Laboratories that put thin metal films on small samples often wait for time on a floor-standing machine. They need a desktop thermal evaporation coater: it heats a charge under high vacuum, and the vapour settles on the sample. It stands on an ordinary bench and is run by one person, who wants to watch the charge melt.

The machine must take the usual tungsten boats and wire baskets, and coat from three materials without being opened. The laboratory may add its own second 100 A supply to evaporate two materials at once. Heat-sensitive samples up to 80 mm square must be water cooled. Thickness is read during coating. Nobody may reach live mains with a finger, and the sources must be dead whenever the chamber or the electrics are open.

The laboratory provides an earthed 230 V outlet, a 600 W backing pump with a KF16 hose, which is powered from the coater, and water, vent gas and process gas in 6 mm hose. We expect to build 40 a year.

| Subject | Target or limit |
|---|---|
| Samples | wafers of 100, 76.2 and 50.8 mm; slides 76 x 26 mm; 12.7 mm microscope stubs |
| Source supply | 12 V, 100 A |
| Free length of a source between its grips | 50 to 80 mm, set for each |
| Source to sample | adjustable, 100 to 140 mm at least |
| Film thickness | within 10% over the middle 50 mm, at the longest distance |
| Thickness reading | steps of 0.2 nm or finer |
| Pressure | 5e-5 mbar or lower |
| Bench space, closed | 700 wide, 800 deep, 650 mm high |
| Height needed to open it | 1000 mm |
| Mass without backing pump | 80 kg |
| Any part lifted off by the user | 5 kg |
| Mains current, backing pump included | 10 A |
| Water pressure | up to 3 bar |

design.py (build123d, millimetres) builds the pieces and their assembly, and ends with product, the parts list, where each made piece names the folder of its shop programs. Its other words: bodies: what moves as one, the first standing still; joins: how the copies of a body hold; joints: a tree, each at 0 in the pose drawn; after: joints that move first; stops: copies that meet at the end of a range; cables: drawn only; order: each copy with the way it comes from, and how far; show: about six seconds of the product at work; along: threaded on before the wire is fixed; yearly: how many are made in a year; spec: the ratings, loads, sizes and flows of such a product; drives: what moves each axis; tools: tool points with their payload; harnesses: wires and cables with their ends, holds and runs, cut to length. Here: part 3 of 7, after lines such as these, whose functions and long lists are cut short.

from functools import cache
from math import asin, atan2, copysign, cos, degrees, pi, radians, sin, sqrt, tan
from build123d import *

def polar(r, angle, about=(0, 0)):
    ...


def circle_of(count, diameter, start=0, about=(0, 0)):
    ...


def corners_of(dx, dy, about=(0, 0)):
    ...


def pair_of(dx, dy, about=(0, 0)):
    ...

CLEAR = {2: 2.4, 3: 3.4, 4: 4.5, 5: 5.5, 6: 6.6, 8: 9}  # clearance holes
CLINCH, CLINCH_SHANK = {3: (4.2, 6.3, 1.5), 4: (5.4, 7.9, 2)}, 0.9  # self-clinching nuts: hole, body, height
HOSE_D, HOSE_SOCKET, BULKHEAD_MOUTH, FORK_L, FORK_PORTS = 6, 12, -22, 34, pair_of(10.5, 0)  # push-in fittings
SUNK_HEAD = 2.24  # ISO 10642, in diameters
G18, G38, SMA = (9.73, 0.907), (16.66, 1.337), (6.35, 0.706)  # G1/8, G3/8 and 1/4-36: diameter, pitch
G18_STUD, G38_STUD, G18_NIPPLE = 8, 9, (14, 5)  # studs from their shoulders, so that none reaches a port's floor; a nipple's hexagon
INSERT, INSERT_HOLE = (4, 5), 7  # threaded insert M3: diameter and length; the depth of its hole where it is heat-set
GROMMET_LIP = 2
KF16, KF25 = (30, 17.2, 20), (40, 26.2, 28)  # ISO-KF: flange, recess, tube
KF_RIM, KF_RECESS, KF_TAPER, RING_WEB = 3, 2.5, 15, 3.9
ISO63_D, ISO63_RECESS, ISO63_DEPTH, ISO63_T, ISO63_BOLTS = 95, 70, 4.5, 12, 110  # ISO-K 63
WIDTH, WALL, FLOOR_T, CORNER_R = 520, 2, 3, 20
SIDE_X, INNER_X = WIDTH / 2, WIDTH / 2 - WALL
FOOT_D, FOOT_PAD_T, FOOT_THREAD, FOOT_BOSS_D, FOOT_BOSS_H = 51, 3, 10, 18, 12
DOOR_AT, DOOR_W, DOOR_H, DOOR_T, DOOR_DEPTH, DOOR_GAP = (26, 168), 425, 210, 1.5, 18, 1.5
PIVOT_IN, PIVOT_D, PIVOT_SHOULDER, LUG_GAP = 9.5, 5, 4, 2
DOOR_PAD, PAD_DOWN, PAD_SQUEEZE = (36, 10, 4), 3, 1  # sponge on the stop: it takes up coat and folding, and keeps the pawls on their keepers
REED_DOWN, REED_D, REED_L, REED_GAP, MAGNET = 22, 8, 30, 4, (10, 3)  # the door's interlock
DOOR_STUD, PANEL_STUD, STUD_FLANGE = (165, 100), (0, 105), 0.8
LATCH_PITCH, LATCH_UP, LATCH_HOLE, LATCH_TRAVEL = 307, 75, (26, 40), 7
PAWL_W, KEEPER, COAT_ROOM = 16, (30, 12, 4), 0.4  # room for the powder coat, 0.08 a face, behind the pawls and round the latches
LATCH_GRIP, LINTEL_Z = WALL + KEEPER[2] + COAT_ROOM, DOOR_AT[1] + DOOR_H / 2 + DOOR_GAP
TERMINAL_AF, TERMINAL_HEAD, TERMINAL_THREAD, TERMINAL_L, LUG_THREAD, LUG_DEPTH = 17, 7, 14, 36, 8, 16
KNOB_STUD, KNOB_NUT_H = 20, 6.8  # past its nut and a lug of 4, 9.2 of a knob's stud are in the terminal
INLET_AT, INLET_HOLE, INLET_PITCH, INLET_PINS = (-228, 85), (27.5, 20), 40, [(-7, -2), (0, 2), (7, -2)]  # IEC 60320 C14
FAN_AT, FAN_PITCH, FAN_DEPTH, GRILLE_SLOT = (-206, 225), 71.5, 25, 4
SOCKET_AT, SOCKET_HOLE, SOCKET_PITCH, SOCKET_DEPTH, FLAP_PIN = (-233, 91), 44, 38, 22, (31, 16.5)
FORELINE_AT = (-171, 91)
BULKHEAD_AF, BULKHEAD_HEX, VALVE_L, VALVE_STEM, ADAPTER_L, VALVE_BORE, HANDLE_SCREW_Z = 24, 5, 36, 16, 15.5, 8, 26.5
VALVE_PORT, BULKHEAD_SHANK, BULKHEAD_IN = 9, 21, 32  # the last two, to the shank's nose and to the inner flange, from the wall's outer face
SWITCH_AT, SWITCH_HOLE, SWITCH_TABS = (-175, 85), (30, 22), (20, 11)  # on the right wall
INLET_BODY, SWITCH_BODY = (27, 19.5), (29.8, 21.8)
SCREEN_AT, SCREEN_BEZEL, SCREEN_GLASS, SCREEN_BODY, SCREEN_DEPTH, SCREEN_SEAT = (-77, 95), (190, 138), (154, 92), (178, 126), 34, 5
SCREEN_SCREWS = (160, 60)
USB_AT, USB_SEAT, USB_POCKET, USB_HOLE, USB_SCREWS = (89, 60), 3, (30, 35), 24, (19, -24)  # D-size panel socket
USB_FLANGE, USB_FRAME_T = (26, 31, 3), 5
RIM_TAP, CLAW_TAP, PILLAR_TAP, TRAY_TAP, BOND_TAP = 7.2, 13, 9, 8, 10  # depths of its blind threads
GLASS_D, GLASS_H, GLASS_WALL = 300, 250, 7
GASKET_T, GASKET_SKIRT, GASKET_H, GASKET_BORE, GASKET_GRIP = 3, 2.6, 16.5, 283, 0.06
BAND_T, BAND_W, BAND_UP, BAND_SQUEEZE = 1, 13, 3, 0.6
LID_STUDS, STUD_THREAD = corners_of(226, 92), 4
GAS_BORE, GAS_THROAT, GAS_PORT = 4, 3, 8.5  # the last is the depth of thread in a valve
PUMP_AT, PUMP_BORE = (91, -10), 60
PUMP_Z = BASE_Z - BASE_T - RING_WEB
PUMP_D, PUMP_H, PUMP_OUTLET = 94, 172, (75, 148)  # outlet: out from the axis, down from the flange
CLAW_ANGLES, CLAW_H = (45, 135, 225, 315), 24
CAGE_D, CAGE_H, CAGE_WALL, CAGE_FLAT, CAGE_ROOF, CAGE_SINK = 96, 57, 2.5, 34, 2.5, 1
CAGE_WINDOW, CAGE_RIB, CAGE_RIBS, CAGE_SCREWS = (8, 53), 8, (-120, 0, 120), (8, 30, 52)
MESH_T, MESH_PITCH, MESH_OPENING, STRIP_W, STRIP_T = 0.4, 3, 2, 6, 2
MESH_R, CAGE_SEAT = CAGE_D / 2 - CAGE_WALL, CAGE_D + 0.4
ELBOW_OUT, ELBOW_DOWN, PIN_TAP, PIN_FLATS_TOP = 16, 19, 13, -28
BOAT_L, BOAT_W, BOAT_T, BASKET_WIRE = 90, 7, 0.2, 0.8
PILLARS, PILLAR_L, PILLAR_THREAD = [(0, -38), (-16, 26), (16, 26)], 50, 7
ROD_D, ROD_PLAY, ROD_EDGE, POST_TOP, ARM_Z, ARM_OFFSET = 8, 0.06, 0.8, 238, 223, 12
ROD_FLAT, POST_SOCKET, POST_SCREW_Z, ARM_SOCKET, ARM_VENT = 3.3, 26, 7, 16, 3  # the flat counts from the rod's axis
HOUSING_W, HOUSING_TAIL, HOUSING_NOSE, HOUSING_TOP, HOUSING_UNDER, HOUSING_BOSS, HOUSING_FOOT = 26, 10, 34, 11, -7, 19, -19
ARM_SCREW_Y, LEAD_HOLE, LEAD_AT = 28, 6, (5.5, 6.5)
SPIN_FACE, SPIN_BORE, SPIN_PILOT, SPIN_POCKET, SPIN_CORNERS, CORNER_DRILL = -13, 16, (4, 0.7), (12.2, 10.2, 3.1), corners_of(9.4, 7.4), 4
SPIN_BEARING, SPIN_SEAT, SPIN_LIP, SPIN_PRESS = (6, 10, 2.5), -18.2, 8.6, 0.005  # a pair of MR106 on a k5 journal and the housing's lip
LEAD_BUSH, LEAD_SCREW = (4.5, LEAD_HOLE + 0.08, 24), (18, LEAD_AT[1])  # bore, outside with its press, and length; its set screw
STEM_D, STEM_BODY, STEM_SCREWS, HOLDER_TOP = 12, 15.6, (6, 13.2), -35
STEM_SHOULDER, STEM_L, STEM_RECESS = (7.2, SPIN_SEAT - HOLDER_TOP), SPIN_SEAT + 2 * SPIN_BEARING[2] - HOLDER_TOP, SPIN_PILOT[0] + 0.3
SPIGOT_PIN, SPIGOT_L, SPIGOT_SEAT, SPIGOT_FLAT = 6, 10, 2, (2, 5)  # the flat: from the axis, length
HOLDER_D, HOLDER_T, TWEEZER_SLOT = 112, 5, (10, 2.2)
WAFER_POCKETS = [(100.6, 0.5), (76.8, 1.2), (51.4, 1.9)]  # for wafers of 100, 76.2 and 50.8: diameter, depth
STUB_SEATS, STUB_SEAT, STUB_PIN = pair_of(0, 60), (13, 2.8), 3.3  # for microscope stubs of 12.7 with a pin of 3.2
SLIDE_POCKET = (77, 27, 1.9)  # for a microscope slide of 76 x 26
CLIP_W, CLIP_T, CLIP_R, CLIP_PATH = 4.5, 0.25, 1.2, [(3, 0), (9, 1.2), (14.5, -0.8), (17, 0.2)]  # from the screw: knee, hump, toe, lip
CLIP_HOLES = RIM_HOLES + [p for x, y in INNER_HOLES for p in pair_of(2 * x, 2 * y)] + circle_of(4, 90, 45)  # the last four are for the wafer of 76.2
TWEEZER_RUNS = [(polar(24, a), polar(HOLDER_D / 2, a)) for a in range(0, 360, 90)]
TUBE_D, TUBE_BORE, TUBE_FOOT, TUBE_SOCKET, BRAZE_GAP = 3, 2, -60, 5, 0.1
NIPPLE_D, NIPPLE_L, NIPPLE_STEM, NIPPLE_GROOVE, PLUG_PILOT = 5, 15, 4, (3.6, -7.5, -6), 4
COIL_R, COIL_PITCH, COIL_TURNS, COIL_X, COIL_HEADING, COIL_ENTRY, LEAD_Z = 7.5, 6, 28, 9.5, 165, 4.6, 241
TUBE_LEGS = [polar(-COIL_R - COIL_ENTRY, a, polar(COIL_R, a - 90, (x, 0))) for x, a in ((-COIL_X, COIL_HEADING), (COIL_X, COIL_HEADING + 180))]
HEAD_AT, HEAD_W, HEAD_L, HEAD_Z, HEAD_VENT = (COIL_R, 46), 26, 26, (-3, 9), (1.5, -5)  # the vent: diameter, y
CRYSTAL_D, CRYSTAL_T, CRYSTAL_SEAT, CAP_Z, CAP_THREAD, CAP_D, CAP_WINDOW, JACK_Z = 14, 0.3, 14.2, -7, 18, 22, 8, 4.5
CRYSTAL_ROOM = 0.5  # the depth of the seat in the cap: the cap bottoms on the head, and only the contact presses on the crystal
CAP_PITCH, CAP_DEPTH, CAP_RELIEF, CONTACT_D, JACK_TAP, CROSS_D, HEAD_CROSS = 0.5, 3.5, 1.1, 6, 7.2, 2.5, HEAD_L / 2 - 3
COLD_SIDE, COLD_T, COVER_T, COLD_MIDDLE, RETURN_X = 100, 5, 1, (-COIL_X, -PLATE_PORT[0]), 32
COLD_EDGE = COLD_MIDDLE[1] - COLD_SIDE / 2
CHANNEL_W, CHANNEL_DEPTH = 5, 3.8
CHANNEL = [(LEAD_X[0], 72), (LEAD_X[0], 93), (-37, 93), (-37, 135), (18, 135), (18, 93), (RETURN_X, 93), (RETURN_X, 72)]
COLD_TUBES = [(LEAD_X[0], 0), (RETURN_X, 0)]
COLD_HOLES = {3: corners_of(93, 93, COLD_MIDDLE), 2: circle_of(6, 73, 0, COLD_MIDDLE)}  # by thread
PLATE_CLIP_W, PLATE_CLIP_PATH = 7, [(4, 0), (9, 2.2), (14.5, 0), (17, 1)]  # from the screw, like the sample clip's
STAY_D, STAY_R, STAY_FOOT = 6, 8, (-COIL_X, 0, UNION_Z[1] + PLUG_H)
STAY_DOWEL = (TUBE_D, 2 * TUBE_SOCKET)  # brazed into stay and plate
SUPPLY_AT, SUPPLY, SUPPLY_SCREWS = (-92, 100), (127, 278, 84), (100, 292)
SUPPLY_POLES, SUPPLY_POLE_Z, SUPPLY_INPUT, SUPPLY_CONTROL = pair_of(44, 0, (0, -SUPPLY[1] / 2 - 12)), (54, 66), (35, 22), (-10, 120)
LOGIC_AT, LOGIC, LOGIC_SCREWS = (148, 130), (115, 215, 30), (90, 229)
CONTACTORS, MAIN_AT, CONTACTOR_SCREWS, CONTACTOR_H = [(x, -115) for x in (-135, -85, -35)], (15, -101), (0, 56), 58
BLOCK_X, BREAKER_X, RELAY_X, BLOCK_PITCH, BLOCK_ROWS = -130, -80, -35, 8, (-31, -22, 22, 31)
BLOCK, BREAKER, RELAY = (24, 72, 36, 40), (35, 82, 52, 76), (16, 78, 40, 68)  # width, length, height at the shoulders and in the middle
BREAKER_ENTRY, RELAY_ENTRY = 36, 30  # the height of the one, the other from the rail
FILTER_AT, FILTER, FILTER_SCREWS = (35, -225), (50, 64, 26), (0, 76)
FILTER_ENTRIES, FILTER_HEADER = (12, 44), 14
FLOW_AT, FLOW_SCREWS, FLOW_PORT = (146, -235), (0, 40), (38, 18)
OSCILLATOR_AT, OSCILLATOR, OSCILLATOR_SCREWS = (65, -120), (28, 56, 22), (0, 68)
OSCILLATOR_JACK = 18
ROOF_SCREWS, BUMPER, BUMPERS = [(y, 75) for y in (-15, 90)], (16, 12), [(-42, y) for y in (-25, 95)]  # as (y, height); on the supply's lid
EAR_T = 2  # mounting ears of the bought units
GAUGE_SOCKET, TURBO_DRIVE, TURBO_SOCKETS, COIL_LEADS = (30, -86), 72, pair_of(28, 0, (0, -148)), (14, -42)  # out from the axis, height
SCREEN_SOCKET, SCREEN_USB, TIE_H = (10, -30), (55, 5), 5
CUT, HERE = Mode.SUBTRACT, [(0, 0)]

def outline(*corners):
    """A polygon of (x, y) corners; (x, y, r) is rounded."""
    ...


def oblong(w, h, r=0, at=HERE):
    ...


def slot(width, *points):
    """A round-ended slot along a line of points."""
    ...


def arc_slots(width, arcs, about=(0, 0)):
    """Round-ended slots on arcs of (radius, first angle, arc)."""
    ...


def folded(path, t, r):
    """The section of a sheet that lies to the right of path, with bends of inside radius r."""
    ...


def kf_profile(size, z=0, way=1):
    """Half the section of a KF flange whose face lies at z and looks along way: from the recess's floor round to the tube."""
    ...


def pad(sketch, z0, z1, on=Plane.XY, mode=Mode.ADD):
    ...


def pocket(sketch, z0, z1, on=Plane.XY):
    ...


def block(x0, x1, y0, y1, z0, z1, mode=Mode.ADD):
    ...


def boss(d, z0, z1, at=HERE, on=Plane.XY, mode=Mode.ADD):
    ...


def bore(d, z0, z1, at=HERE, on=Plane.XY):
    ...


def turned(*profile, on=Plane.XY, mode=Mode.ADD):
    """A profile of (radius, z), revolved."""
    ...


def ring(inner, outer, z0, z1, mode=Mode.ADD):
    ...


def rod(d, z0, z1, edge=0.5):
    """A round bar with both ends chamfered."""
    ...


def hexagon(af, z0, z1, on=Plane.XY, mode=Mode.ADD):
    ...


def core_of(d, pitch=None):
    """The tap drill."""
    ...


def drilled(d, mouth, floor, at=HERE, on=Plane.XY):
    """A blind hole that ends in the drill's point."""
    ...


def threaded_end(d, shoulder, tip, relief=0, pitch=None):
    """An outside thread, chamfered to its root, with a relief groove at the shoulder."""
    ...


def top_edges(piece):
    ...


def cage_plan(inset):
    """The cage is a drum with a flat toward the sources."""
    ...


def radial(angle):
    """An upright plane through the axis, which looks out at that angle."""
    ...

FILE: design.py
def make_motor_housing():
    """Its lip carries the stem's bearings; the motor floats in a pocket that takes only its torque. The arm's socket is vented into the motor's bore."""
    with BuildPart() as housing:
        block(-HOUSING_W / 2, HOUSING_W / 2, -HOUSING_TAIL, HOUSING_NOSE, HOUSING_UNDER, HOUSING_TOP)
        boss(HOUSING_BOSS, HOUSING_FOOT, HOUSING_UNDER)
        bore(SPIN_BORE, HOUSING_UNDER, HOUSING_TOP)
        pocket(oblong(*SPIN_POCKET), SPIN_FACE, HOUSING_UNDER)
        bore(CORNER_DRILL, SPIN_FACE, HOUSING_UNDER, SPIN_CORNERS)
        bore(SPIN_BEARING[1], SPIN_SEAT, SPIN_FACE)
        bore(SPIN_LIP, HOUSING_FOOT, SPIN_SEAT)
        bore(ROD_D, -HOUSING_NOSE, ARM_SOCKET - HOUSING_NOSE, on=Plane.XZ)
        bore(ARM_VENT, -HOUSING_NOSE, 0, on=Plane.XZ)
        bore(LEAD_HOLE, -HOUSING_NOSE, 0, [LEAD_AT], Plane.XZ)
        bore(4, 0, HOUSING_W / 2, [(ARM_SCREW_Y, 0)], Plane.YZ)
        bore(3, LEAD_AT[0], HOUSING_W / 2, [LEAD_SCREW], Plane.YZ)
    return housing.part


def make_lead_bush():
    """Lines the hole for the motor's lead; a set screw keeps it there and nips it onto the lead"""
    with BuildPart() as bush:
        ring(*LEAD_BUSH[:2], 0, LEAD_BUSH[2])
    return bush.part


def make_holder_stem():
    """Hangs in two ball bearings, and couples the motor's shaft to the holder's pin, with a set screw on the flat of each."""
    with BuildPart() as stem:
        rod(STEM_D, 0, STEM_BODY)
        boss(STEM_SHOULDER[0], 0, STEM_SHOULDER[1])
        rod(SPIN_BEARING[0] + SPIN_PRESS, 0, STEM_L, 0.2)
        bore(STEM_RECESS, STEM_L - SPIN_PILOT[1], STEM_L)
        bore(3, 0, STEM_L)
        bore(SPIGOT_PIN, 0, SPIGOT_L + 0.5)
        bore(3, 0, STEM_D / 2, [(0, STEM_SCREWS[0])], radial(270))
        bore(3, -STEM_D / 2, STEM_D / 2, [(0, STEM_SCREWS[1])], radial(270))
    return stem.part


def make_holder_pin():
    """Brazed into the holder's back; the shoulder over its flat keeps the holder from dropping."""
    reach, length = SPIGOT_FLAT
    with BuildPart() as pin:
        rod(SPIGOT_PIN - ROD_PLAY, -SPIGOT_SEAT, SPIGOT_L, 0.3)
        block(-SPIGOT_PIN, SPIGOT_PIN, -SPIGOT_PIN, -reach, STEM_SCREWS[0] - length / 2, STEM_SCREWS[0] + length / 2, CUT)
    return pin.part


def make_sample_holder():
    """Drawn face up: nested pockets for wafers, a slide and two stubs, four slots for tweezers, and threads for the clips beside each pocket."""
    with BuildPart() as holder:
        rod(HOLDER_D, -HOLDER_T, 0, 0.3)
        for d, depth in WAFER_POCKETS:
            bore(d, -depth, 0)
        pocket(oblong(*SLIDE_POCKET[:2], 1.6), -SLIDE_POCKET[2], 0)
        for ends in TWEEZER_RUNS:
            pocket(slot(TWEEZER_SLOT[0], *ends), -TWEEZER_SLOT[1], 0)
        bore(STUB_SEAT[0], -STUB_SEAT[1], 0, STUB_SEATS)
        bore(STUB_PIN, -HOLDER_T, 0, STUB_SEATS)
        bore(2, -HOLDER_T, 0, CLIP_HOLES)
        bore(SPIGOT_PIN, -HOLDER_T, SPIGOT_SEAT - HOLDER_T)
    return holder.part

def make_sample_clip():
    """A leaf spring whose toe is bent below its foot, so that it presses on a sample; the lip leads it on."""
    with BuildPart() as clip:
        pad(folded([*CLIP_PATH[::-1], (0, 0)], CLIP_T, CLIP_R), -CLIP_W / 2, CLIP_W / 2, Plane.XZ)
        boss(CLIP_W, 0, CLIP_T)
        bore(2.2, 0, CLIP_T)
    return clip.part


# ---- Water-cooled sensor and cold plate
def coil_of(side, aside=None):
    """The way in which the feed (0) or the return tube (1) enters its coil, and its turns; a lead that goes aside leaves from its back."""
    heading = COIL_HEADING + 180 * side
    return heading, COIL_TURNS + (90 - heading) % 360 / 360 + (0.75 if aside else 0)


def coiled_tube(side, reach, aside=None):
    """Rises through the plug, winds up right-handed beside the port's axis, and runs out level: to x = aside, and along y as far as reach."""
    centre, leg, (heading, turns) = (COIL_X * (2 * side - 1), 0), TUBE_LEGS[side], coil_of(side, aside)
    start, slope = LEAD_Z - turns * COIL_PITCH, COIL_PITCH / (2 * pi * COIL_R)
    leaving, level = 0 if aside else 90, LEAD_Z + 0.2 * slope
    last = polar(COIL_R, leaving - 90, centre)
    with BuildPart() as tube:
        with BuildLine() as path:
            for k in range(int(turns) + 1):
                wind = Edge.make_helix(COIL_PITCH, min(turns - k, 1) * COIL_PITCH, COIL_R)
                add(Pos(*centre, start + k * COIL_PITCH) * Rot(Z=heading - 90) * wind)
            corner, clamp, knee = ((*polar(reach, heading, leg), start - 0.2 * slope) for reach in (0, COIL_R + 1, COIL_R + COIL_ENTRY - 0.2))
            FilletPolyline((*leg, TUBE_FOOT), corner, clamp, radius=COIL_R)
            FilletPolyline(clamp, knee, (*polar(COIL_R, heading - 90, centre), start), radius=2)
            lead = (*polar(COIL_R if aside else reach, leaving, last), level)
            FilletPolyline((*last, LEAD_Z), (*polar(0.2, leaving, last), level), lead, radius=2)
            if aside:
                FilletPolyline(lead, (aside, lead[1], level), (aside, reach, level), radius=COIL_R)
        with BuildSketch(Plane((*leg, TUBE_FOOT))):
            Circle(TUBE_D / 2)
            Circle(TUBE_BORE / 2, mode=CUT)
        sweep(path=path.wire())
    return tube.part


def make_sensor_feed_tube():
    return coiled_tube(0, HEAD_AT[1] - HEAD_L / 2 + TUBE_SOCKET)


def make_sensor_return_tube():
    return coiled_tube(1, HEAD_AT[1] - HEAD_L / 2 + TUBE_SOCKET)


def make_plate_feed_tube():
    return coiled_tube(0, COLD_EDGE + TUBE_SOCKET)


def make_plate_return_tube():
    return coiled_tube(1, COLD_EDGE + TUBE_SOCKET, RETURN_X)


def make_hose_nipple():
    """Brazed to a tube's foot; the collet of a push-in fitting locks in its groove and lets it swivel. A pair of them passes the port."""
    with BuildPart() as nipple:
        boss(NIPPLE_D, -2, TUBE_SOCKET)
        rod(NIPPLE_STEM, -NIPPLE_L, 0, 0.4)
        ring(NIPPLE_GROOVE[0], NIPPLE_D, *NIPPLE_GROOVE[1:], CUT)
        bore(TUBE_D + BRAZE_GAP, 0, TUBE_SOCKET)
        bore(TUBE_BORE, -NIPPLE_L, 0)
    return nipple.part


def make_plate_stay():
    """Stands inside the feed coil and carries the cold plate."""
    with BuildPart() as stay:
        with BuildLine() as path:
            FilletPolyline(STAY_FOOT, (STAY_FOOT[0], 0, LEAD_Z), (STAY_FOOT[0], COLD_EDGE, LEAD_Z), radius=STAY_R)
        with BuildSketch(Plane(STAY_FOOT)):
            Circle(STAY_D / 2)
        sweep(path=path.wire())
        drilled(STAY_DOWEL[0] + BRAZE_GAP, COLD_EDGE, COLD_EDGE - TUBE_SOCKET, [(-STAY_FOOT[0], LEAD_Z)], radial(90))
    return stay.part


def make_cold_plate():
    """z = 0 is the level of the tubes."""
    edge = Plane.XZ.offset(-COLD_EDGE)
    with BuildPart() as plate:
        pad(oblong(COLD_SIDE, COLD_SIDE, at=[COLD_MIDDLE]), -COLD_T / 2, COLD_T / 2)
        pocket(slot(CHANNEL_W, *CHANNEL), COLD_T / 2 - CHANNEL_DEPTH, COLD_T / 2)
        bore(TUBE_D + BRAZE_GAP, -TUBE_SOCKET, 0, [*COLD_TUBES, STAY_FOOT[:2]], edge)
        bore(TUBE_BORE, COLD_EDGE - CHANNEL[0][1], 0, COLD_TUBES, edge)
        for d, holes in COLD_HOLES.items():
            bore(d, -COLD_T / 2, COLD_T / 2, holes)
    return plate.part


def make_cold_plate_cover():
    with BuildPart() as cover:
        pad(oblong(COLD_SIDE, COLD_SIDE, at=[COLD_MIDDLE]), 0, COVER_T)
        for d, holes in COLD_HOLES.items():
            bore(CLEAR[d], 0, COVER_T, holes)
    return cover.part


def make_plate_clip():
    """A leaf spring that holds a corner of a cooled sample."""
    with BuildPart() as clip:
        pad(folded([*PLATE_CLIP_PATH[::-1], (0, 0)], CLIP_T, CLIP_R), -PLATE_CLIP_W / 2, PLATE_CLIP_W / 2, Plane.XZ)
        boss(PLATE_CLIP_W, 0, CLIP_T)
        bore(CLEAR[3], 0, CLIP_T)
    return clip.part


def make_sensor_head():
    """The water runs round the crystal in three drilled holes; z = 0 is the level of the tubes."""
    rear = Plane.XZ.offset(HEAD_L / 2)
    with BuildPart() as head:
        pad(oblong(HEAD_W, HEAD_L, 1), *HEAD_Z)
        threaded_end(CAP_THREAD, HEAD_Z[0], CAP_Z, CAP_RELIEF, CAP_PITCH)
        bore(12, CAP_Z, CAP_Z + 2)
        bore(CONTACT_D, CAP_Z, HEAD_Z[1] - 1.5)
        bore(SMA[0], -JACK_TAP, 0, [(0, JACK_Z)], rear)
        drilled(core_of(*SMA), 0, -HEAD_L / 2, [(0, JACK_Z)], rear)
        bore(TUBE_D + BRAZE_GAP, -TUBE_SOCKET, 0, pair_of(2 * COIL_X, 0), rear)
        drilled(TUBE_BORE, 0, -HEAD_L / 2 - HEAD_CROSS, pair_of(2 * COIL_X, 0), rear)
        drilled(CROSS_D, HEAD_W / 2, -COIL_X - 1.2, [(HEAD_CROSS, 0)], Plane.YZ)
        bore(HEAD_VENT[0], 0, HEAD_W / 2, [(HEAD_VENT[1], JACK_Z)], Plane.YZ)  # pumps out the room behind the crystal
    return head.part


def make_head_plug():
    with BuildPart() as plug:
        boss(CROSS_D - BRAZE_GAP, 0, 2.4)
    return plug.part


def make_crystal_cap():
    """The crystal is laid into its seat and rides up in it."""
    seat, lead_in = CRYSTAL_SEAT / 2, CRYSTAL_ROOM - CRYSTAL_T
    with BuildPart() as cap:
        rod(CAP_D, -1, CAP_DEPTH, 0.4)
        bore(CAP_THREAD, 0, CAP_DEPTH)
        bore(CAP_THREAD + 0.3, 0, CAP_RELIEF)  # thread relief
        turned((0, -CRYSTAL_ROOM), (seat, -CRYSTAL_ROOM), (seat, -lead_in), (seat + lead_in, 0), (0, 0), mode=CUT)  # seat for a 14 mm crystal
        bore(CAP_WINDOW, -1, 0)
    return cap.part


# ---- Standard parts
@cache
def make_cap_screw(d, length):
    head, key = {2: (3.8, 1.5), 3: (5.5, 2.5), 4: (7, 3), 5: (8.5, 4), 6: (10, 5), 8: (13, 6)}[d]
    with BuildPart() as screw:
        rod(d, -length, d / 2, min(0.12 * d, 0.6))
        boss(head, 0, d)
        chamfer(top_edges(screw), 0.08 * d)
        hexagon(key, 0.45 * d, d, mode=CUT)
    return screw.part


def make_vented_screw(d, length):
    """Drilled through, so that the blind hole under it is pumped out."""
    with BuildPart() as screw:
        add(make_cap_screw(d, length))
        bore(d / 4, -length, d)
    return screw.part


def cross_recess(span, z0, z1):
    pocket(oblong(span, span / 5), z0, z1)
    pocket(oblong(span / 5, span), z0, z1)


@cache
def make_pan_screw(d, length):
    """ISO 7045 M3, or a pointed tapping screw of 2.9."""
    head, point = (5.6, (1.15, 0.36)) if d == 3 else (5.5, (0.3, 2.3))
    with BuildPart() as screw:
        turned((0, -length), (point[0], -length), (d / 2, point[1] - length), (d / 2, 0), (head / 2, 0), (head / 2, 2.4, 1.3), (0, 2.4))
        cross_recess(3, 1, 2.4)
    return screw.part


@cache
def make_sunk_screw(d, length):
    with BuildPart() as screw:
        turned((0, -length), (0.4 * d, -length), (d / 2, 0.1 * d - length), (d / 2, -0.62 * d), (1.12 * d, 0), (0, 0))
        hexagon({2: 1.3, 3: 2}[d], -0.44 * d, 0, mode=CUT)
    return screw.part


@cache
def make_set_screw(d, length):
    with BuildPart() as screw:
        turned((0, -length), (0.39 * d, -length), (d / 2, 0.11 * d - length), (d / 2, 0), (0, 0))
        hexagon(d / 2, -0.39 * length, 0, mode=CUT)
    return screw.part


def make_pivot_screw():
    """A shoulder screw; z = 0 is its shoulder."""
    with BuildPart() as screw:
        rod(4, -7, 1)
        boss(PIVOT_D, 0, PIVOT_SHOULDER)
        rod(9, PIVOT_SHOULDER, PIVOT_SHOULDER + 4, 0.3)
        hexagon(2.5, PIVOT_SHOULDER + 1.5, PIVOT_SHOULDER + 4, mode=CUT)
    return screw.part


@cache
def make_nut(d, af, height):
    edge = 0.06 * af
    with BuildPart() as nut:
        turned((d / 2, 0), (af / 2 - 0.1, 0), (0.6 * af, edge), (0.6 * af, height - edge), (af / 2 - 0.1, height), (d / 2, height))
        hexagon(af, 0, height, mode=Mode.INTERSECT)
    return nut.part


def make_dome_nut():
    """DIN 1587 M4."""
    with BuildPart() as nut:
        add(make_nut(STUD_THREAD, 7, 3.2))
        boss(6.6, 3.2, 4.7)
        with Locations((0, 0, 4.7)):
            Sphere(3.3, 0, 90, align=None)
        bore(STUD_THREAD, 0, 4.8)
    return nut.part


@cache
def make_ring(inner, outer, height):
    """A washer, a standoff or one ring of a bearing."""
    with BuildPart() as washer:
        ring(inner, outer, 0, height)
    return washer.part


def make_disc(d, height):
    """A magnet, a filter, a contact pin or the crystal."""
    with BuildPart() as disc:
        boss(d, 0, height)
    return disc.part


@cache
def make_o_ring(inner, cord):
    with BuildPart() as seal:
        Torus((inner + cord) / 2, cord / 2)
    return seal.part


def make_heat_set_insert():
    with BuildPart() as insert:
        ring(3, INSERT[0], -INSERT[1], 0)
    return insert.part


def make_grommet(hole, sheet, inner=0):
    """Its groove takes a sheet that lies from z = 0 up; without a bore it is blind."""
    with BuildPart() as grommet:
        rod(hole + 2 * GROMMET_LIP, -GROMMET_LIP, sheet + GROMMET_LIP, 1)
        ring(hole, hole + 2 * GROMMET_LIP, 0, sheet, CUT)
        if inner:
            bore(inner, -GROMMET_LIP, sheet + GROMMET_LIP)
        else:
            bore(hole - 2 * GROMMET_LIP, -GROMMET_LIP, sheet)
    return grommet.part


@cache
def make_clinch_nut(d):
    hole, body, height = CLINCH[d]
    with BuildPart() as nut:
        ring(d, body, 0, height)
        ring(d, hole, -CLINCH_SHANK, 0)
    return nut.part


def make_stop_nut():
    """ISO 10511 M3, with its nylon ring."""
    with BuildPart() as nut:
        add(make_nut(3, 5.5, 2.4))
        turned((1.5, 2.4), (2.6, 2.4), (2.6, 4, 0.4), (1.5, 4))
    return nut.part


def make_clinch_stud(d, length):
    with BuildPart() as stud:
        turned((0, 0), (d / 2, 0), (d / 2, length - 0.5), (d / 2 - 0.5, length), (0, length))
    return stud.part


def make_pillar(length):
    with BuildPart() as pillar:
        hexagon(7, -length, 0)
        rod(4, -1, 7)
        bore(4, -length, PILLAR_THREAD - length)
    return pillar.part


def make_dowel(d, length):
    with BuildPart() as dowel:
        rod(d, 0, length, 0.1 * d)
    return dowel.part


# ---- Bought for the cabinet
def make_foot():
    with BuildPart() as foot:
        turned((0, FOOT_PAD_T), (FOOT_D / 2, FOOT_PAD_T), (FOOT_D / 2, 6.5, 1.5), (9, 18), (7, 21), (0, 21))
        rod(FOOT_THREAD, 20, 50, 1)
    return foot.part


def make_foot_pad():
    with BuildPart() as rubber:
        rod(FOOT_D - 1, 0, FOOT_PAD_T)
    return rubber.part


def make_door_pad():
    with BuildPart() as sponge:
        pad(oblong(*DOOR_PAD[:2]), 0, DOOR_PAD[2])
    return sponge.part


def make_blanking_plug(thread, head, crossed=False):
    crown = [(head / 2, 1.6, 0.8), (head / 4, 3, 25)] if crossed else [(head / 2, 3, 1)]
    with BuildPart() as plug:
        turned((0, -9), (thread / 2, -9), (thread / 2, 0), (head / 2, 0), *crown, (0, 3))
        if crossed:
            cross_recess(head / 2, 1, 3)
        else:
            pocket(oblong(1.8, head / 2), 1, 3)
    return plug.part


def make_terminal_knob():
    """A nut is locked against its hub, and bears on the cable's lug."""
    with BuildPart() as knob:
        turned((0, KNOB_NUT_H), (8.5, KNOB_NUT_H), (9.5, 22, 3), (20, 24, 2), (20, 35, 2.5), (15.5, 35, 1), (14, 32), (12, 32), (8, 34.5, 10), (0, 34.5))
        bore(7, 21, 36, circle_of(12, 44))
        rod(LUG_THREAD, KNOB_NUT_H - KNOB_STUD, KNOB_NUT_H + 1)
    return knob.part


def water_bulkhead(z):
    """An M12 x 1.5 shank with a hose socket inside, and outside, from z, a push-on end with its nut."""
    boss(12, -12, 0)
    rod(10.5, BULKHEAD_MOUTH, -11)
    boss(10, z, z + 3)
    rod(13, z + 2, z + 9)
    add(Pos(Z=z + 9) * make_nut(3, 11, 5))
    ring(5, 6.5, z + 10, z + 14, CUT)
    bore(3.5, BULKHEAD_MOUTH, z + 14)
    bore(HOSE_D, BULKHEAD_MOUTH, BULKHEAD_MOUTH + HOSE_SOCKET)


def make_water_inlet():
    with BuildPart() as fitting:
        add(make_nut(3, 17, 26))
        boss(14, 26, 27)
        add(Pos(Z=27) * Rot(Z=30) * make_nut(3, 17, 4))
        water_bulkhead(31)
    return fitting.part


def make_water_outlet():
    with BuildPart() as fitting:
        add(make_nut(3, 15, 4))
        water_bulkhead(4)
    return fitting.part


def make_gas_fitting():
    with BuildPart() as fitting:
        add(make_nut(4, 19, 4))
        turned((0, 4), (8.5, 4), (8.5, 8, 1), (7, 9), (7, 13, 1), (0, 13))
        boss(16, -12, 0)
        rod(13, BULKHEAD_MOUTH, -11)
        bore(4, BULKHEAD_MOUTH, 13)
        bore(8.5, 8, 13)
    return fitting.part


def make_gas_collet():
    with BuildPart() as collet:
        boss(8.5, 8, 15)
        rod(13.5, 14.5, 17)
        bore(6.2, 8, 17)
    return collet.part


def make_remote_socket():
    with BuildPart() as socket:
        rod(16, -12, 6)
        rod(19, 0, 2)
        rod(14.5, 5, 8, 0.3)
        bore(12.5, -12, 8)
        boss(2, -12, 8, [(0, -6)])  # the key
    return socket.part


def make_remote_insert():
    with BuildPart() as insert:
        rod(12.5, -12, 9)
        bore(1.8, 1, 9, circle_of(4, 6.5, 45))
        bore(2, -12, 9, [(0, -6)])
    return insert.part


def make_mains_inlet():
    with BuildPart() as inlet:
        pad(outline((-29, 0, 5), (-14, -11.5, 4), (14, -11.5, 4), (29, 0, 5), (14, 11.5, 4), (-14, 11.5, 4)), 0, 3)
        pad(oblong(30, 22, 3), 3, 5)
        pad(oblong(*INLET_BODY, 2), -16, 0)
        pocket(outline((-12, -8, 2), (12, -8, 2), (12, 3), (7, 8), (-7, 8), (-12, 3)), -12, 5)
        pad(oblong(2, 4, at=INLET_PINS), -12, 1)
        pad(oblong(0.8, 6.3, at=INLET_PINS), -25, -16)
        with Locations(*[(x, y, 3) for x, y in pair_of(INLET_PITCH, 0)]):
            CounterSinkHole(CLEAR[3] / 2, 1.5 * SUNK_HEAD, counter_sink_angle=90)
    return inlet.part


def make_mains_switch():
    half = SWITCH_BODY[0] / 2
    with BuildPart() as switch:
        pad(oblong(33, 25), 0, 2)
        pad(outline((-13, 2), (13, 2), (13, 7), (-13, 3)), -9, 9, Plane.XZ)
        pad(oblong(*SWITCH_BODY, 2), -16, 0)
        pad(outline((-half - 0.6, -WALL), (half + 0.6, -WALL), (half, -7), (-half, -7)), -4, 4, Plane.XZ)
        pad(oblong(0.8, 6.3, at=corners_of(*SWITCH_TABS)), -25, -16)
    return switch.part


def make_latch_case():
    w, h = LATCH_HOLE
    with BuildPart() as case:
        pad(oblong(31, 45, 1), 0, 2)
        chamfer(top_edges(case), 0.6)
        pad(outline((-h / 2, 0), (h / 2, 0), (h / 2, -11), (2.5 - h / 2, -11), (-h / 2, -2)), -w / 2, w / 2, Plane.YZ)
        pad(outline((-w / 2 - 0.6, -DOOR_T), (w / 2 + 0.6, -DOOR_T), (w / 2, -6), (-w / 2, -6)), -6, 6, Plane.XZ)
        block(-11, 11, -16, 18, -10, 0, CUT)
        pocket(oblong(20, 22), 0, 2)
        block(-PAWL_W / 2 - 0.1, PAWL_W / 2 + 0.1, 0, h / 2, -10, -LATCH_GRIP, CUT)
    return case.part


def make_latch_slide():
    face = -LATCH_GRIP - 0.1
    with BuildPart() as slide:
        block(-10.9, 10.9, LATCH_TRAVEL - 16, 18, -9.9, -0.1)
        block(-9, 9, -7, 11, -8.9, 0, CUT)
        pad(outline((18, face), (37, face), (37, face - 0.9), (33, -9.9), (18, -9.9)), -PAWL_W / 2, PAWL_W / 2, Plane.YZ)
    return slide.part


def make_pump_socket():
    """An earthed socket, wired from behind; the flap turns on a pin between its two ears."""
    (y, z), screws = FLAP_PIN, corners_of(SOCKET_PITCH, SOCKET_PITCH)
    with BuildPart() as socket:
        pad(oblong(50, 50, 5), 0, 6)
        fillet(top_edges(socket), 1)
        boss(45, 4, 17)
        boss(SOCKET_HOLE - 1, -SOCKET_DEPTH, 0)
        block(-12, 12, 21, y + 8.5, 0, z - 4.6)
        block(-12, 12, y + 6.5, y + 8.5, 0, z + 4)
        for x in (-12, 9):
            pad(outline((y - 6, 4), (y + 8.5, 4), (y + 8.5, z + 4), (y - 6, z + 4, 4)), x, x + 3, Plane.YZ)
        fillet(socket.edges().filter_by(Axis.Z).group_by(Axis.Y)[-1], 2)
        block(-12, 12, y + 8, y + 8.5, z - 2.6, z - 2, CUT)  # the seam across the hood
        bore(3, -12, 12, [FLAP_PIN], Plane.YZ)
        bore(39, -1, 17)
        bore(5, -18, -1, pair_of(19, 0))
        bore(CLEAR[3], 0, 4, screws)
        bore(6.6, 4, 6, screws)
    return socket.part


def make_socket_flap():
    """A ridge runs from the hinge to the finger tab, and the cheeks fall away from it."""
    y, z = FLAP_PIN
    with BuildPart() as flap:
        boss(48, 17, 24)
        pad(oblong(20, 27, 3, [(0, -13.5)]), 21, 24)
        pad(outline((-24, 17), (24, 17), (24, 20.5), (11, 23.2), (11, 24), (-11, 24), (-11, 23.2), (-24, 20.5)), -30, 30, Plane.XZ, Mode.INTERSECT)
        pad(outline((15, 17), (y, 17), (y, z + 6.5), (22, 24), (15, 24)), -8.8, 8.8, Plane.YZ)
        boss(8.8, -8.8, 8.8, [FLAP_PIN], Plane.YZ)
        bore(3.1, -9, 9, [FLAP_PIN], Plane.YZ)
    return flap.part


def make_flap_rivet():
    with BuildPart() as rivet:
        boss(3, -12, 12, [FLAP_PIN], Plane.YZ)
        for x in (-12.6, 12):
            boss(5.5, x, x + 0.6, [FLAP_PIN], Plane.YZ)
        bore(2.2, -12.6, 12.6, [FLAP_PIN], Plane.YZ)
    return rivet.part


def make_valve_body():
    """A small ball valve along x, with G3/8 at both ends; its origin is the middle of the ball."""
    x0, x1 = -VALVE_STEM, VALVE_L - VALVE_STEM
    with BuildPart() as body:
        boss(21, x0, x1, on=Plane.YZ)
        add(Plane.YZ.offset(x1 - 9) * make_nut(VALVE_BORE, 21.5, 9))
        boss(14, 0, 14)
        pad(slot(4.5, (0, 0), (8.5, 0)), 0, 13.5)  # the forged lug on the neck
        boss(2, 14, 16, [(-5, 0)])
        bore(G38[0], x0, x0 + VALVE_PORT, on=Plane.YZ)
        bore(G38[0], x1 - VALVE_PORT, x1, on=Plane.YZ)
        bore(VALVE_BORE, x0, x1, on=Plane.YZ)
        bore(12.1, -6.05, 6.05)
        bore(6.1, 0, 14)
    return body.part


def make_valve_handle():
    """Handle, stem and ball, shut; the ball is drawn as a plug"""
    with BuildPart() as handle:
        pad(outline((-2.5, -22, 1.5), (2.5, -22, 1.5), (3.5, -5, 3), (5.5, -2, 3), (5.5, 5.5, 4), (-5.5, 5.5, 4), (-5.5, -2, 3), (-3.5, -5, 3)), 17, 29)
        fillet(top_edges(handle), 1)
        bore(6, HANDLE_SCREW_Z, 29)
        bore(3, HANDLE_SCREW_Z - 7, HANDLE_SCREW_Z)
        rod(15, 14.1, 19)
        boss(6, 0, 15)
        boss(12, -6, 6)
        bore(VALVE_BORE, -6, 6, on=Plane.XZ)
        pocket(arc_slots(2.04, [(5, 90, 90)]), 14, 16.5)
    return handle.part


def make_fan_frame():
    with BuildPart() as frame:
        pad(oblong(80, 80, 4), 0, FAN_DEPTH)
        bore(77, 0, FAN_DEPTH)
        boss(33, 0, 3)
        pad(oblong(78, 3), 0, 2)
        pad(oblong(3, 78), 0, 2)
        boss(8, 3, 18)
        bore(4.3, 0, FAN_DEPTH, corners_of(FAN_PITCH, FAN_PITCH))
    return frame.part


def blades(count, r0, r1, chord, t, z, lean):
    with Locations(*[Rot(Z=360 * k / count) * Pos((r0 + r1) / 2, 0, z) * Rot(X=lean) for k in range(count)]):
        Box(r1 - r0, chord, t)


def make_fan_rotor():
    with BuildPart() as rotor:
        boss(33, 3.1, 23)
        blades(7, 12, 36, 20, 1, 13, 45)
        bore(8.1, 3, 18.1)
    return rotor.part


def make_touch_screen():
    with BuildPart() as screen:
        pad(oblong(*SCREEN_BEZEL, 4), 0, 5)
        fillet(top_edges(screen), 1.5)
        pocket(oblong(180, 116, 2, [(0, 3)]), 4.7, 5)
        bore(4, 4.2, 5, [(-72, -55)])  # the running lamp
        pocket(oblong(*SCREEN_GLASS, at=[(0, 6)]), 3.5, 5)
        pad(oblong(*SCREEN_BODY, 2), -SCREEN_DEPTH, 0)
        bore(4, -SCREEN_DEPTH, 8 - SCREEN_DEPTH, corners_of(*SCREEN_SCREWS))
    return screen.part


def make_screen_glass():
    with BuildPart() as glass:
        pad(oblong(*SCREEN_GLASS, at=[(0, 6)]), 3.5, 4.5)
    return glass.part


def make_usb_socket():
    with BuildPart() as socket:
        pad(oblong(*USB_FLANGE), 0, 2.5)
        boss(USB_HOLE - 0.5, -24, 3.5)
        bore(20, 1, 3.5)
        pocket(oblong(13, 5.7), -8, 1)
        pad(oblong(11, 1.8, at=[(0, 1)]), -8, 0.5)
        with Locations(*[(x, y, 2.5) for x, y in pair_of(*USB_SCREWS)]):
            CounterSinkHole(CLEAR[3] / 2, 1.5 * SUNK_HEAD, counter_sink_angle=90)
    return socket.part


def make_usb_frame():
    with BuildPart() as frame:
        pad(oblong(*USB_FLANGE), 0, USB_FRAME_T)
        bore(USB_HOLE, 0, USB_FRAME_T)
        bore(3, 0, USB_FRAME_T, pair_of(*USB_SCREWS))
    return frame.part


# ---- Bought for the chassis
def eared_case(size, holes):
    """A unit's case on a foot plate that stands out at both ends."""
    pad(oblong(size[0], 2 * max(y for _, y in holes) + 10, 2), 0, EAR_T)
    pad(oblong(*size[:2], 2), 0, size[2])
    bore(CLEAR[4], 0, EAR_T, holes)


def fan_guard(about):
    return arc_slots(4, [(r, a - 33, 66) for r in (14, 20, 26) for a in range(0, 360, 90)], about)


def make_source_supply():
    """Two fans draw air in at its front; it leaves by the louvres under the poles."""
    with BuildPart() as supply:
        eared_case(SUPPLY, corners_of(*SUPPLY_SCREWS))
        pad(oblong(20, 26, at=SUPPLY_POLES), *SUPPLY_POLE_Z)
        bore(LUG_THREAD, *SUPPLY_POLE_Z, SUPPLY_POLES)
        for middle in pair_of(60, 0, (0, 44)):
            pocket(fan_guard(middle), -SUPPLY[1] / 2, 6 - SUPPLY[1] / 2, Plane.XZ)
        pocket(oblong(4, 36, at=[(x, 28) for x in range(-52, 53, 8)]), SUPPLY[1] / 2 - 6, SUPPLY[1] / 2, Plane.XZ)
        pad(oblong(16, 32, at=[(SUPPLY_INPUT[0] + 8, SUPPLY_INPUT[1])]), -SUPPLY[0] / 2 - 14, 0, Plane.YZ)
        pad(oblong(18, 6, at=[SUPPLY_CONTROL]), 0, SUPPLY[2] + 2)
        bore(4, -SUPPLY[0] / 2, PILLAR_TAP - SUPPLY[0] / 2, [(y - SUPPLY_AT[1], z) for y, z in ROOF_SCREWS], Plane.YZ)
    return supply.part


def make_logic_supply():
    with BuildPart() as supply:
        eared_case(LOGIC, corners_of(*LOGIC_SCREWS))
        pocket(oblong(92, 28, at=[(0, -LOGIC[1] / 2)]), 18, LOGIC[2])
        pad(oblong(88, 12, at=[(0, 6 - LOGIC[1] / 2)]), 18, LOGIC[2] - 1)
        pocket(fan_guard((0, 50)), LOGIC[2] - 6, LOGIC[2])
        pocket(oblong(3, 12, at=[(x, -82) for x in range(-42, 43, 7)]), LOGIC[2] - 6, LOGIC[2])
    return supply.part


def make_mains_filter():
    with BuildPart() as unit:
        eared_case(FILTER, pair_of(*FILTER_SCREWS))
    return unit.part


def make_filter_header():
    """Two finger-safe screw terminals on the filter's can."""
    with BuildPart() as header:
        pad(oblong(FILTER_ENTRIES[0] + 14, 12, 1), 0, FILTER_HEADER)
        bore(5, FILTER_HEADER - 1, FILTER_HEADER, pair_of(FILTER_ENTRIES[0], 0))
    return header.part


def make_oscillator():
    with BuildPart() as unit:
        eared_case(OSCILLATOR, pair_of(*OSCILLATOR_SCREWS))
        boss(SMA[0], 0, OSCILLATOR[2] + 8, [(0, OSCILLATOR_JACK)])
        pad(oblong(10, 6, at=[(0, -OSCILLATOR_JACK)]), 0, OSCILLATOR[2] + 2)
    return unit.part


def make_flow_switch():
    with BuildPart() as unit:
        eared_case((44, 28, 32), pair_of(*FLOW_SCREWS))
        boss(13, -FLOW_PORT[0], FLOW_PORT[0], [(0, FLOW_PORT[1])], Plane.YZ)
        bore(4, -FLOW_PORT[0], FLOW_PORT[0], [(0, FLOW_PORT[1])], Plane.YZ)
    return unit.part


def make_contactor(poles):
    with BuildPart() as unit:
        pad(slot(16, *pair_of(*CONTACTOR_SCREWS)), 0, EAR_T)
        rod(42, 0, CONTACTOR_H - 3, 1)
        boss(13, EAR_T, CONTACTOR_H, poles)
        bore(6, CONTACTOR_H - 12, CONTACTOR_H, poles)
        bore(CLEAR[4], 0, EAR_T, pair_of(*CONTACTOR_SCREWS))
    return unit.part


def make_din_rail(length, screws):
    with BuildPart() as rail:
        pad(folded([(17.5, 6.5), (13.5, 6.5), (13.5, 0), (-13.5, 0), (-13.5, 6.5), (-17.5, 6.5)], 1, 0.5), -length / 2, length / 2, Plane.YZ)
        bore(CLEAR[4], 0, 1, pair_of(*screws))
    return rail.part


def rail_case(width, length, shoulder, height):
    """The case of a terminal, breaker or relay, with the foot that snaps over a 35 mm rail."""
    half = [(17.55, 7.5), (17.55, 6.5), (17, 6.5), (17, 4.5), (length / 2, 4.5), (length / 2, shoulder), (length / 4, shoulder), (length / 4, height)]
    pad(outline(*half, *[(-y, z) for y, z in half[::-1]]), -width / 2, width / 2, Plane.YZ)


def make_terminal_block():
    """Three poles side by side, each with four entries and a shaft for a test plug."""
    places = [BLOCK_PITCH * k for k in (-1, 0, 1)]
    with BuildPart() as unit:
        rail_case(*BLOCK)
        bore(5, BLOCK[2] - 1, BLOCK[3], [(x, y) for x in places for y in (0, *BLOCK_ROWS)])
        pocket(oblong(0.6, BLOCK[1], at=pair_of(BLOCK_PITCH, 0)), BLOCK[2] - 1, BLOCK[3])
    return unit.part


def make_breaker():
    """Both poles share one toggle, with the test button behind it; a clamp screw lies over each entry."""
    width, length, shoulder, height = BREAKER
    with BuildPart() as unit:
        rail_case(*BREAKER)
        bore(7, shoulder - 8, shoulder, corners_of(width / 2, length - 18))
        pocket(oblong(8, 2, at=corners_of(width / 2, length)), BREAKER_ENTRY - 4, BREAKER_ENTRY + 4)
        boss(16, 4 - width / 2, width / 2 - 4, [(0, height - 4)], Plane.YZ)
        pad(slot(4, (0, height - 4), (7, height + 7)), 3 - width / 2, width / 2 - 3, Plane.YZ)
        pad(oblong(9, 6, 1, [(width / 4, -15)]), height, height + 1.5)
    return unit.part


def make_pump_relay():
    with BuildPart() as unit:
        rail_case(*RELAY)
        bore(5, RELAY[2] - 1, RELAY[2], pair_of(0, 2 * RELAY_ENTRY))
        bore(4, RELAY[3] - 1, RELAY[3], pair_of(RELAY[0] / 2, 0))
        pad(oblong(12, 8, 1, [(0, -13)]), RELAY[3], RELAY[3] + 3)  # the fuse's drawer
    return unit.part


def make_tie_mount():
    """The tie passes under its bridge along x."""
    with BuildPart() as mount:
        pad(oblong(19, 19, 2), 0, 1.5)
        pad(oblong(7, 9), 0, TIE_H)
        pocket(oblong(7, 5), 1.5, TIE_H - 1.4)
    return mount.part


def make_bumper():
    d, height = BUMPER
    with BuildPart() as bumper:
        turned((0, 0), (d / 2, 0), (0.3 * d, height, 2), (0, height))
    return bumper.part


def make_earth_stud():
    with BuildPart() as stud:
        boss(7.5, 0, STUD_FLANGE)
        rod(6, 0, 12)
    return stud.part


def make_toothed_washer():
    with BuildPart() as washer:
        ring(6.4, 11, 0, TOOTHED_T)
        with PolarLocations(5.5, 12):
            Box(2.4, 0.8, 3 * TOOTHED_T, mode=CUT)
    return washer.part


def make_door_switch():
    with BuildPart() as switch:
        rod(REED_D, 0, REED_L)
    return switch.part

# ---- Bought for the vacuum system
def make_rim_band():
    """A worm-drive band, with its screw toward -y."""
    r = GLASS_D / 2 + GASKET_SKIRT - BAND_SQUEEZE
    screw = [(-r - 5, BAND_W / 2)]
    with BuildPart() as band:
        ring(2 * r, 2 * (r + BAND_T), 0, BAND_W)
        with Locations((0, 0, BAND_W / 2)), PolarLocations(r, 50, -84, 50):
            Box(4, 1.2, 6, rotation=(12, 0, 0), mode=CUT)
        block(-9, 9, -r - 3, -r - 0.2, -1, BAND_W + 1)
        boss(9.4, -13, 11, screw, Plane.YZ)
        boss(5, -19, 13, screw, Plane.YZ)
        hexagon(7, 12, 18, Plane((0, *screw[0]), (0, 1, 0), (1, 0, 0)))
        pocket(oblong(9, 1.2, at=screw), 16, 18, Plane.YZ)
    return band.part


def make_cage_mesh():
    """Woven wire cloth, drawn with fewer and larger openings"""
    rows = [z + MESH_PITCH / 2 for z in range(*CAGE_WINDOW, MESH_PITCH)]
    step = degrees(MESH_PITCH / MESH_R)
    with BuildPart() as mesh:
        pad(cage_plan(CAGE_WALL), 2, CAGE_H - CAGE_ROOF)
        pocket(cage_plan(CAGE_WALL + MESH_T), 0, CAGE_H)
        for angle in CAGE_RIBS:
            bore(CLEAR[2], 0, CAGE_D / 2, [(0, z) for z in CAGE_SCREWS], radial(angle))
        columns = [Rot(Z=middle + k * step) * Pos(MESH_R, 0) for middle in (-60, 60) for k in range(-14, 15)]
        columns += [Pos(CAGE_WALL - CAGE_FLAT, k * MESH_PITCH) for k in range(-7, 8)]
        with Locations(*[column * Pos(Z=z) for column in columns for z in rows]):
            Box(2, MESH_OPENING, MESH_OPENING, mode=CUT)
    return mesh.part


def make_boat():
    with BuildPart() as boat:
        pad(oblong(BOAT_W, BOAT_L), 0, BOAT_T)
        loft([oblong(6, 26, 2.9), Pos(Z=-2) * oblong(3, 20, 1.4)])
        loft([Pos(Z=BOAT_T) * oblong(5.7, 25.6, 2.75), Pos(Z=BOAT_T - 2) * oblong(2.7, 19.6, 1.25)], mode=CUT)
    return boat.part


def make_basket():
    """A conical coil between two straight legs."""
    coil = [(*polar(6 - k / 7, 180 - 45 * k), 3 - k / 3) for k in range(25)]
    with BuildPart() as basket:
        with BuildLine() as path:
            Line((0, -BOAT_L / 2, 0), (0, -13, 0))
            Spline((0, -13, 0), *coil, (-1.5, 7, -3.5), (0, 13, 0), tangents=[(0, 1, 0), (0, 1, 0)])
            Line((0, 13, 0), (0, BOAT_L / 2, 0))
        with BuildSketch(Plane.XZ.offset(BOAT_L / 2)):
            Circle(BASKET_WIRE / 2)
        sweep(path=path.wire())
    return basket.part


def make_turbo_case():
    """Hangs from its ISO-K 63 flange at z = 0; KF16 outlet toward -y, drive toward +y."""
    r, out = PUMP_D / 2, Plane((0, 0, -PUMP_OUTLET[1]), (1, 0, 0), (0, -1, 0))
    with BuildPart() as case:
        turned((0, 0), (ISO63_D / 2, 0), (ISO63_D / 2, -ISO63_T), (38, -ISO63_T), (38, -28), (r, -36), (r, -PUMP_H, 4), (0, -PUMP_H))
        ring(ISO63_D - 15, ISO63_D - 5, -ISO63_T, 2 - ISO63_T, CUT)
        for z in range(-128, -100, 6):
            ring(PUMP_D - 8, PUMP_D, z, z + 3, CUT)
        block(-28, 28, 36, TURBO_DRIVE, -PUMP_H + 4, -92)
        pad(oblong(14, 9, at=TURBO_SOCKETS), TURBO_DRIVE, TURBO_DRIVE + 2, radial(90))
        turned((0, PUMP_OUTLET[0] - KF_RECESS), *kf_profile(KF16, PUMP_OUTLET[0]), (KF16[2] / 2, 40), (0, 40), on=out)
        turned((0, 0), (ISO63_RECESS / 2, 0), (ISO63_RECESS / 2, -ISO63_DEPTH), (33, -ISO63_DEPTH), (33, -30), (42, -38), (42, -96),
               (33, -96), (33, -156), (14, -156), (14, -100), (0, -100), mode=CUT)
        for z in range(-88, -40, 12):
            ring(44, 84, z - 0.5, z + 0.5)  # stator discs
        bore(10.1, -150, -100)
        bore(15, 20, PUMP_OUTLET[0], on=out)
    return case.part


def make_turbo_rotor():
    with BuildPart() as rotor:
        turned((0, -36), (16, -40), (16, -92), (32, -92), (32, -136), (29, -136), (29, -99.9), (5, -99.9), (5, -149), (0, -149))
        for row, z in enumerate(range(-82, -40, 12)):
            blades(16, 15, 41, 7, 0.8, z, 25 + 5 * row)
    return rotor.part


def make_claw():
    """A wall claw for ISO-K; its origin lies on the screw, at the baseplate's underside."""
    floor = 2 - RING_WEB - ISO63_T
    with BuildPart() as claw:
        pad(outline((7, 0), (-7, 0), (-7, floor - 2.3), (-11.5, floor - 2.3), (-11.5, floor), (-14, floor), (-14, -CLAW_H), (7, -CLAW_H)), -7, 7, Plane.XZ)
        bore(8.5, -CLAW_H, 0)
    return claw.part


@cache
def make_centring_ring(lips, inner, cord):
    """The O-ring snaps into the hollow of its web (ISO 2861)."""
    root = inner + 0.5
    with BuildPart() as centring:
        ring(lips - 2, lips, -RING_WEB / 2 - 2, RING_WEB / 2 + 2)
        ring(lips - 2, root + 1.2, -RING_WEB / 2, RING_WEB / 2)
        Torus((root + cord + 0.2) / 2, (cord + 0.2) / 2, mode=CUT)
    return centring.part


def clamp_ear(size):
    return size[0] / 2 + 10


@cache
def make_clamp_half(size):
    """Half a bolted KF clamp: one ear is drilled, the other tapped."""
    r, inner, ear = size[0] / 2, size[2] / 2 + 1.5, clamp_ear(size)
    flank = [(x, RING_WEB / 2 + KF_RIM + (r - x) * tan(radians(KF_TAPER))) for x in (inner, r + 2)]
    with BuildPart() as half:
        boss(2 * r + 12, -8, 8)
        block(-ear - 5, ear + 5, 0, 6.5, -5, 5)
        bore(2 * inner, -8, 8)
        turned(*flank, *[(x, -z) for x, z in flank[::-1]], mode=CUT)
        split(bisect_by=Plane.XZ.offset(-0.5), keep=Keep.BOTTOM)
        bore(CLEAR[4], -6.5, 0, [(ear, 0)], Plane.XZ)
        bore(4, -6.5, 0, [(-ear, 0)], Plane.XZ)
    return half.part


HOSE_START = (PUMP_AT[0], PUMP_AT[1] - PUMP_OUTLET[0] - RING_WEB, PUMP_Z - PUMP_OUTLET[1])
HOSE_END = (SIDE_X - BULKHEAD_IN - RING_WEB, *FORELINE_AT)


def make_foreline_hose():
    start, end = Plane(HOSE_START, (1, 0, 0), (0, 1, 0)), Plane(HOSE_END, (0, 1, 0), (1, 0, 0))
    with BuildPart() as hose:
        with BuildLine() as path:
            FilletPolyline(*[start.offset(-d).origin for d in (12, 40)], *[end.offset(-d).origin for d in (45, 12)], radius=40)
        line = path.wire()
        with BuildSketch(start.offset(-12)):
            Circle(8.5)
            Circle(8, mode=CUT)
        sweep(path=line)
        folds = int(line.length / 5)
        add([Plane(line @ (k / folds), z_dir=line % (k / folds)) * make_ring(16.5, 21, 0.8) for k in range(1, folds)])
        for plane in (start, end):
            turned((8, -KF_RECESS), *kf_profile(KF16), (KF16[2] / 2, -12), (8, -12), on=plane)
    return hose.part


def make_vacuum_gauge():
    with BuildPart() as gauge:
        turned((0, -30), (10, -30), (10, -KF_RECESS), *kf_profile(KF25), (KF25[2] / 2, -20), (27, -20, 2), (27, -98, 3), (0, -98))
        pad(oblong(21, 8, at=[(0, GAUGE_SOCKET[1])]), 0, GAUGE_SOCKET[0], Plane.YZ)
    return gauge.part


def make_gas_valve():
    """Its hexagon is screwed home on a nipple's bonded seal; the ring with the hose's port swivels, and the coil hangs below."""
    with BuildPart() as valve:
        hexagon(19, -7, 0)
        rod(22, -22, -6.5)
        boss(10, -62, -22)
        pad(oblong(22, 28, 4), -56, -24)
        boss(12, 0, 26, [(0, -14)], Plane.YZ)
        bore(G18[0], -GAS_PORT, 0)
        bore(GAS_THROAT, -15, 0)
        bore(4, 0, 26, [(0, -14)], Plane.YZ)
    return valve.part


def make_gas_nipple():
    """Its hexagon hangs from z = 0."""
    af, height = G18_NIPPLE
    with BuildPart() as nipple:
        rod(G18[0], -height - G18_STUD, G18_STUD)
        hexagon(af, -height, 0)
        bore(GAS_BORE, -height - G18_STUD, G18_STUD)
    return nipple.part


def make_pin_fitting():
    """A swivel elbow; the hose leaves toward -y."""
    with BuildPart() as fitting:
        rod(G18[0], -5, 1)
        hexagon(13, 0, 6)
        boss(10, 6, ELBOW_OUT)
        boss(12, -6, ELBOW_DOWN, [(0, ELBOW_OUT)], Plane.XZ)
        bore(4, -5, ELBOW_OUT)
        bore(4.5, -3, ELBOW_DOWN, [(0, ELBOW_OUT)], Plane.XZ)
        bore(HOSE_D, ELBOW_DOWN - HOSE_SOCKET, ELBOW_DOWN, [(0, ELBOW_OUT)], Plane.XZ)
    return fitting.part


def make_hose_fork():
    """Its stem plugs into a push-in fitting, whose mouth is z = 0."""
    with BuildPart() as fork:
        boss(HOSE_D, -HOSE_SOCKET, 4)
        boss(9, 4, 14)
        pad(slot(10.4, *FORK_PORTS), 14, 20)
        boss(10, 20, FORK_L, FORK_PORTS)
        bore(4, -HOSE_SOCKET, 16)
        pocket(slot(5, *FORK_PORTS), 15.5, 18.5)
        bore(4.5, 18, FORK_L, FORK_PORTS)
        bore(HOSE_D, FORK_L - HOSE_SOCKET, FORK_L, FORK_PORTS)
    return fork.part
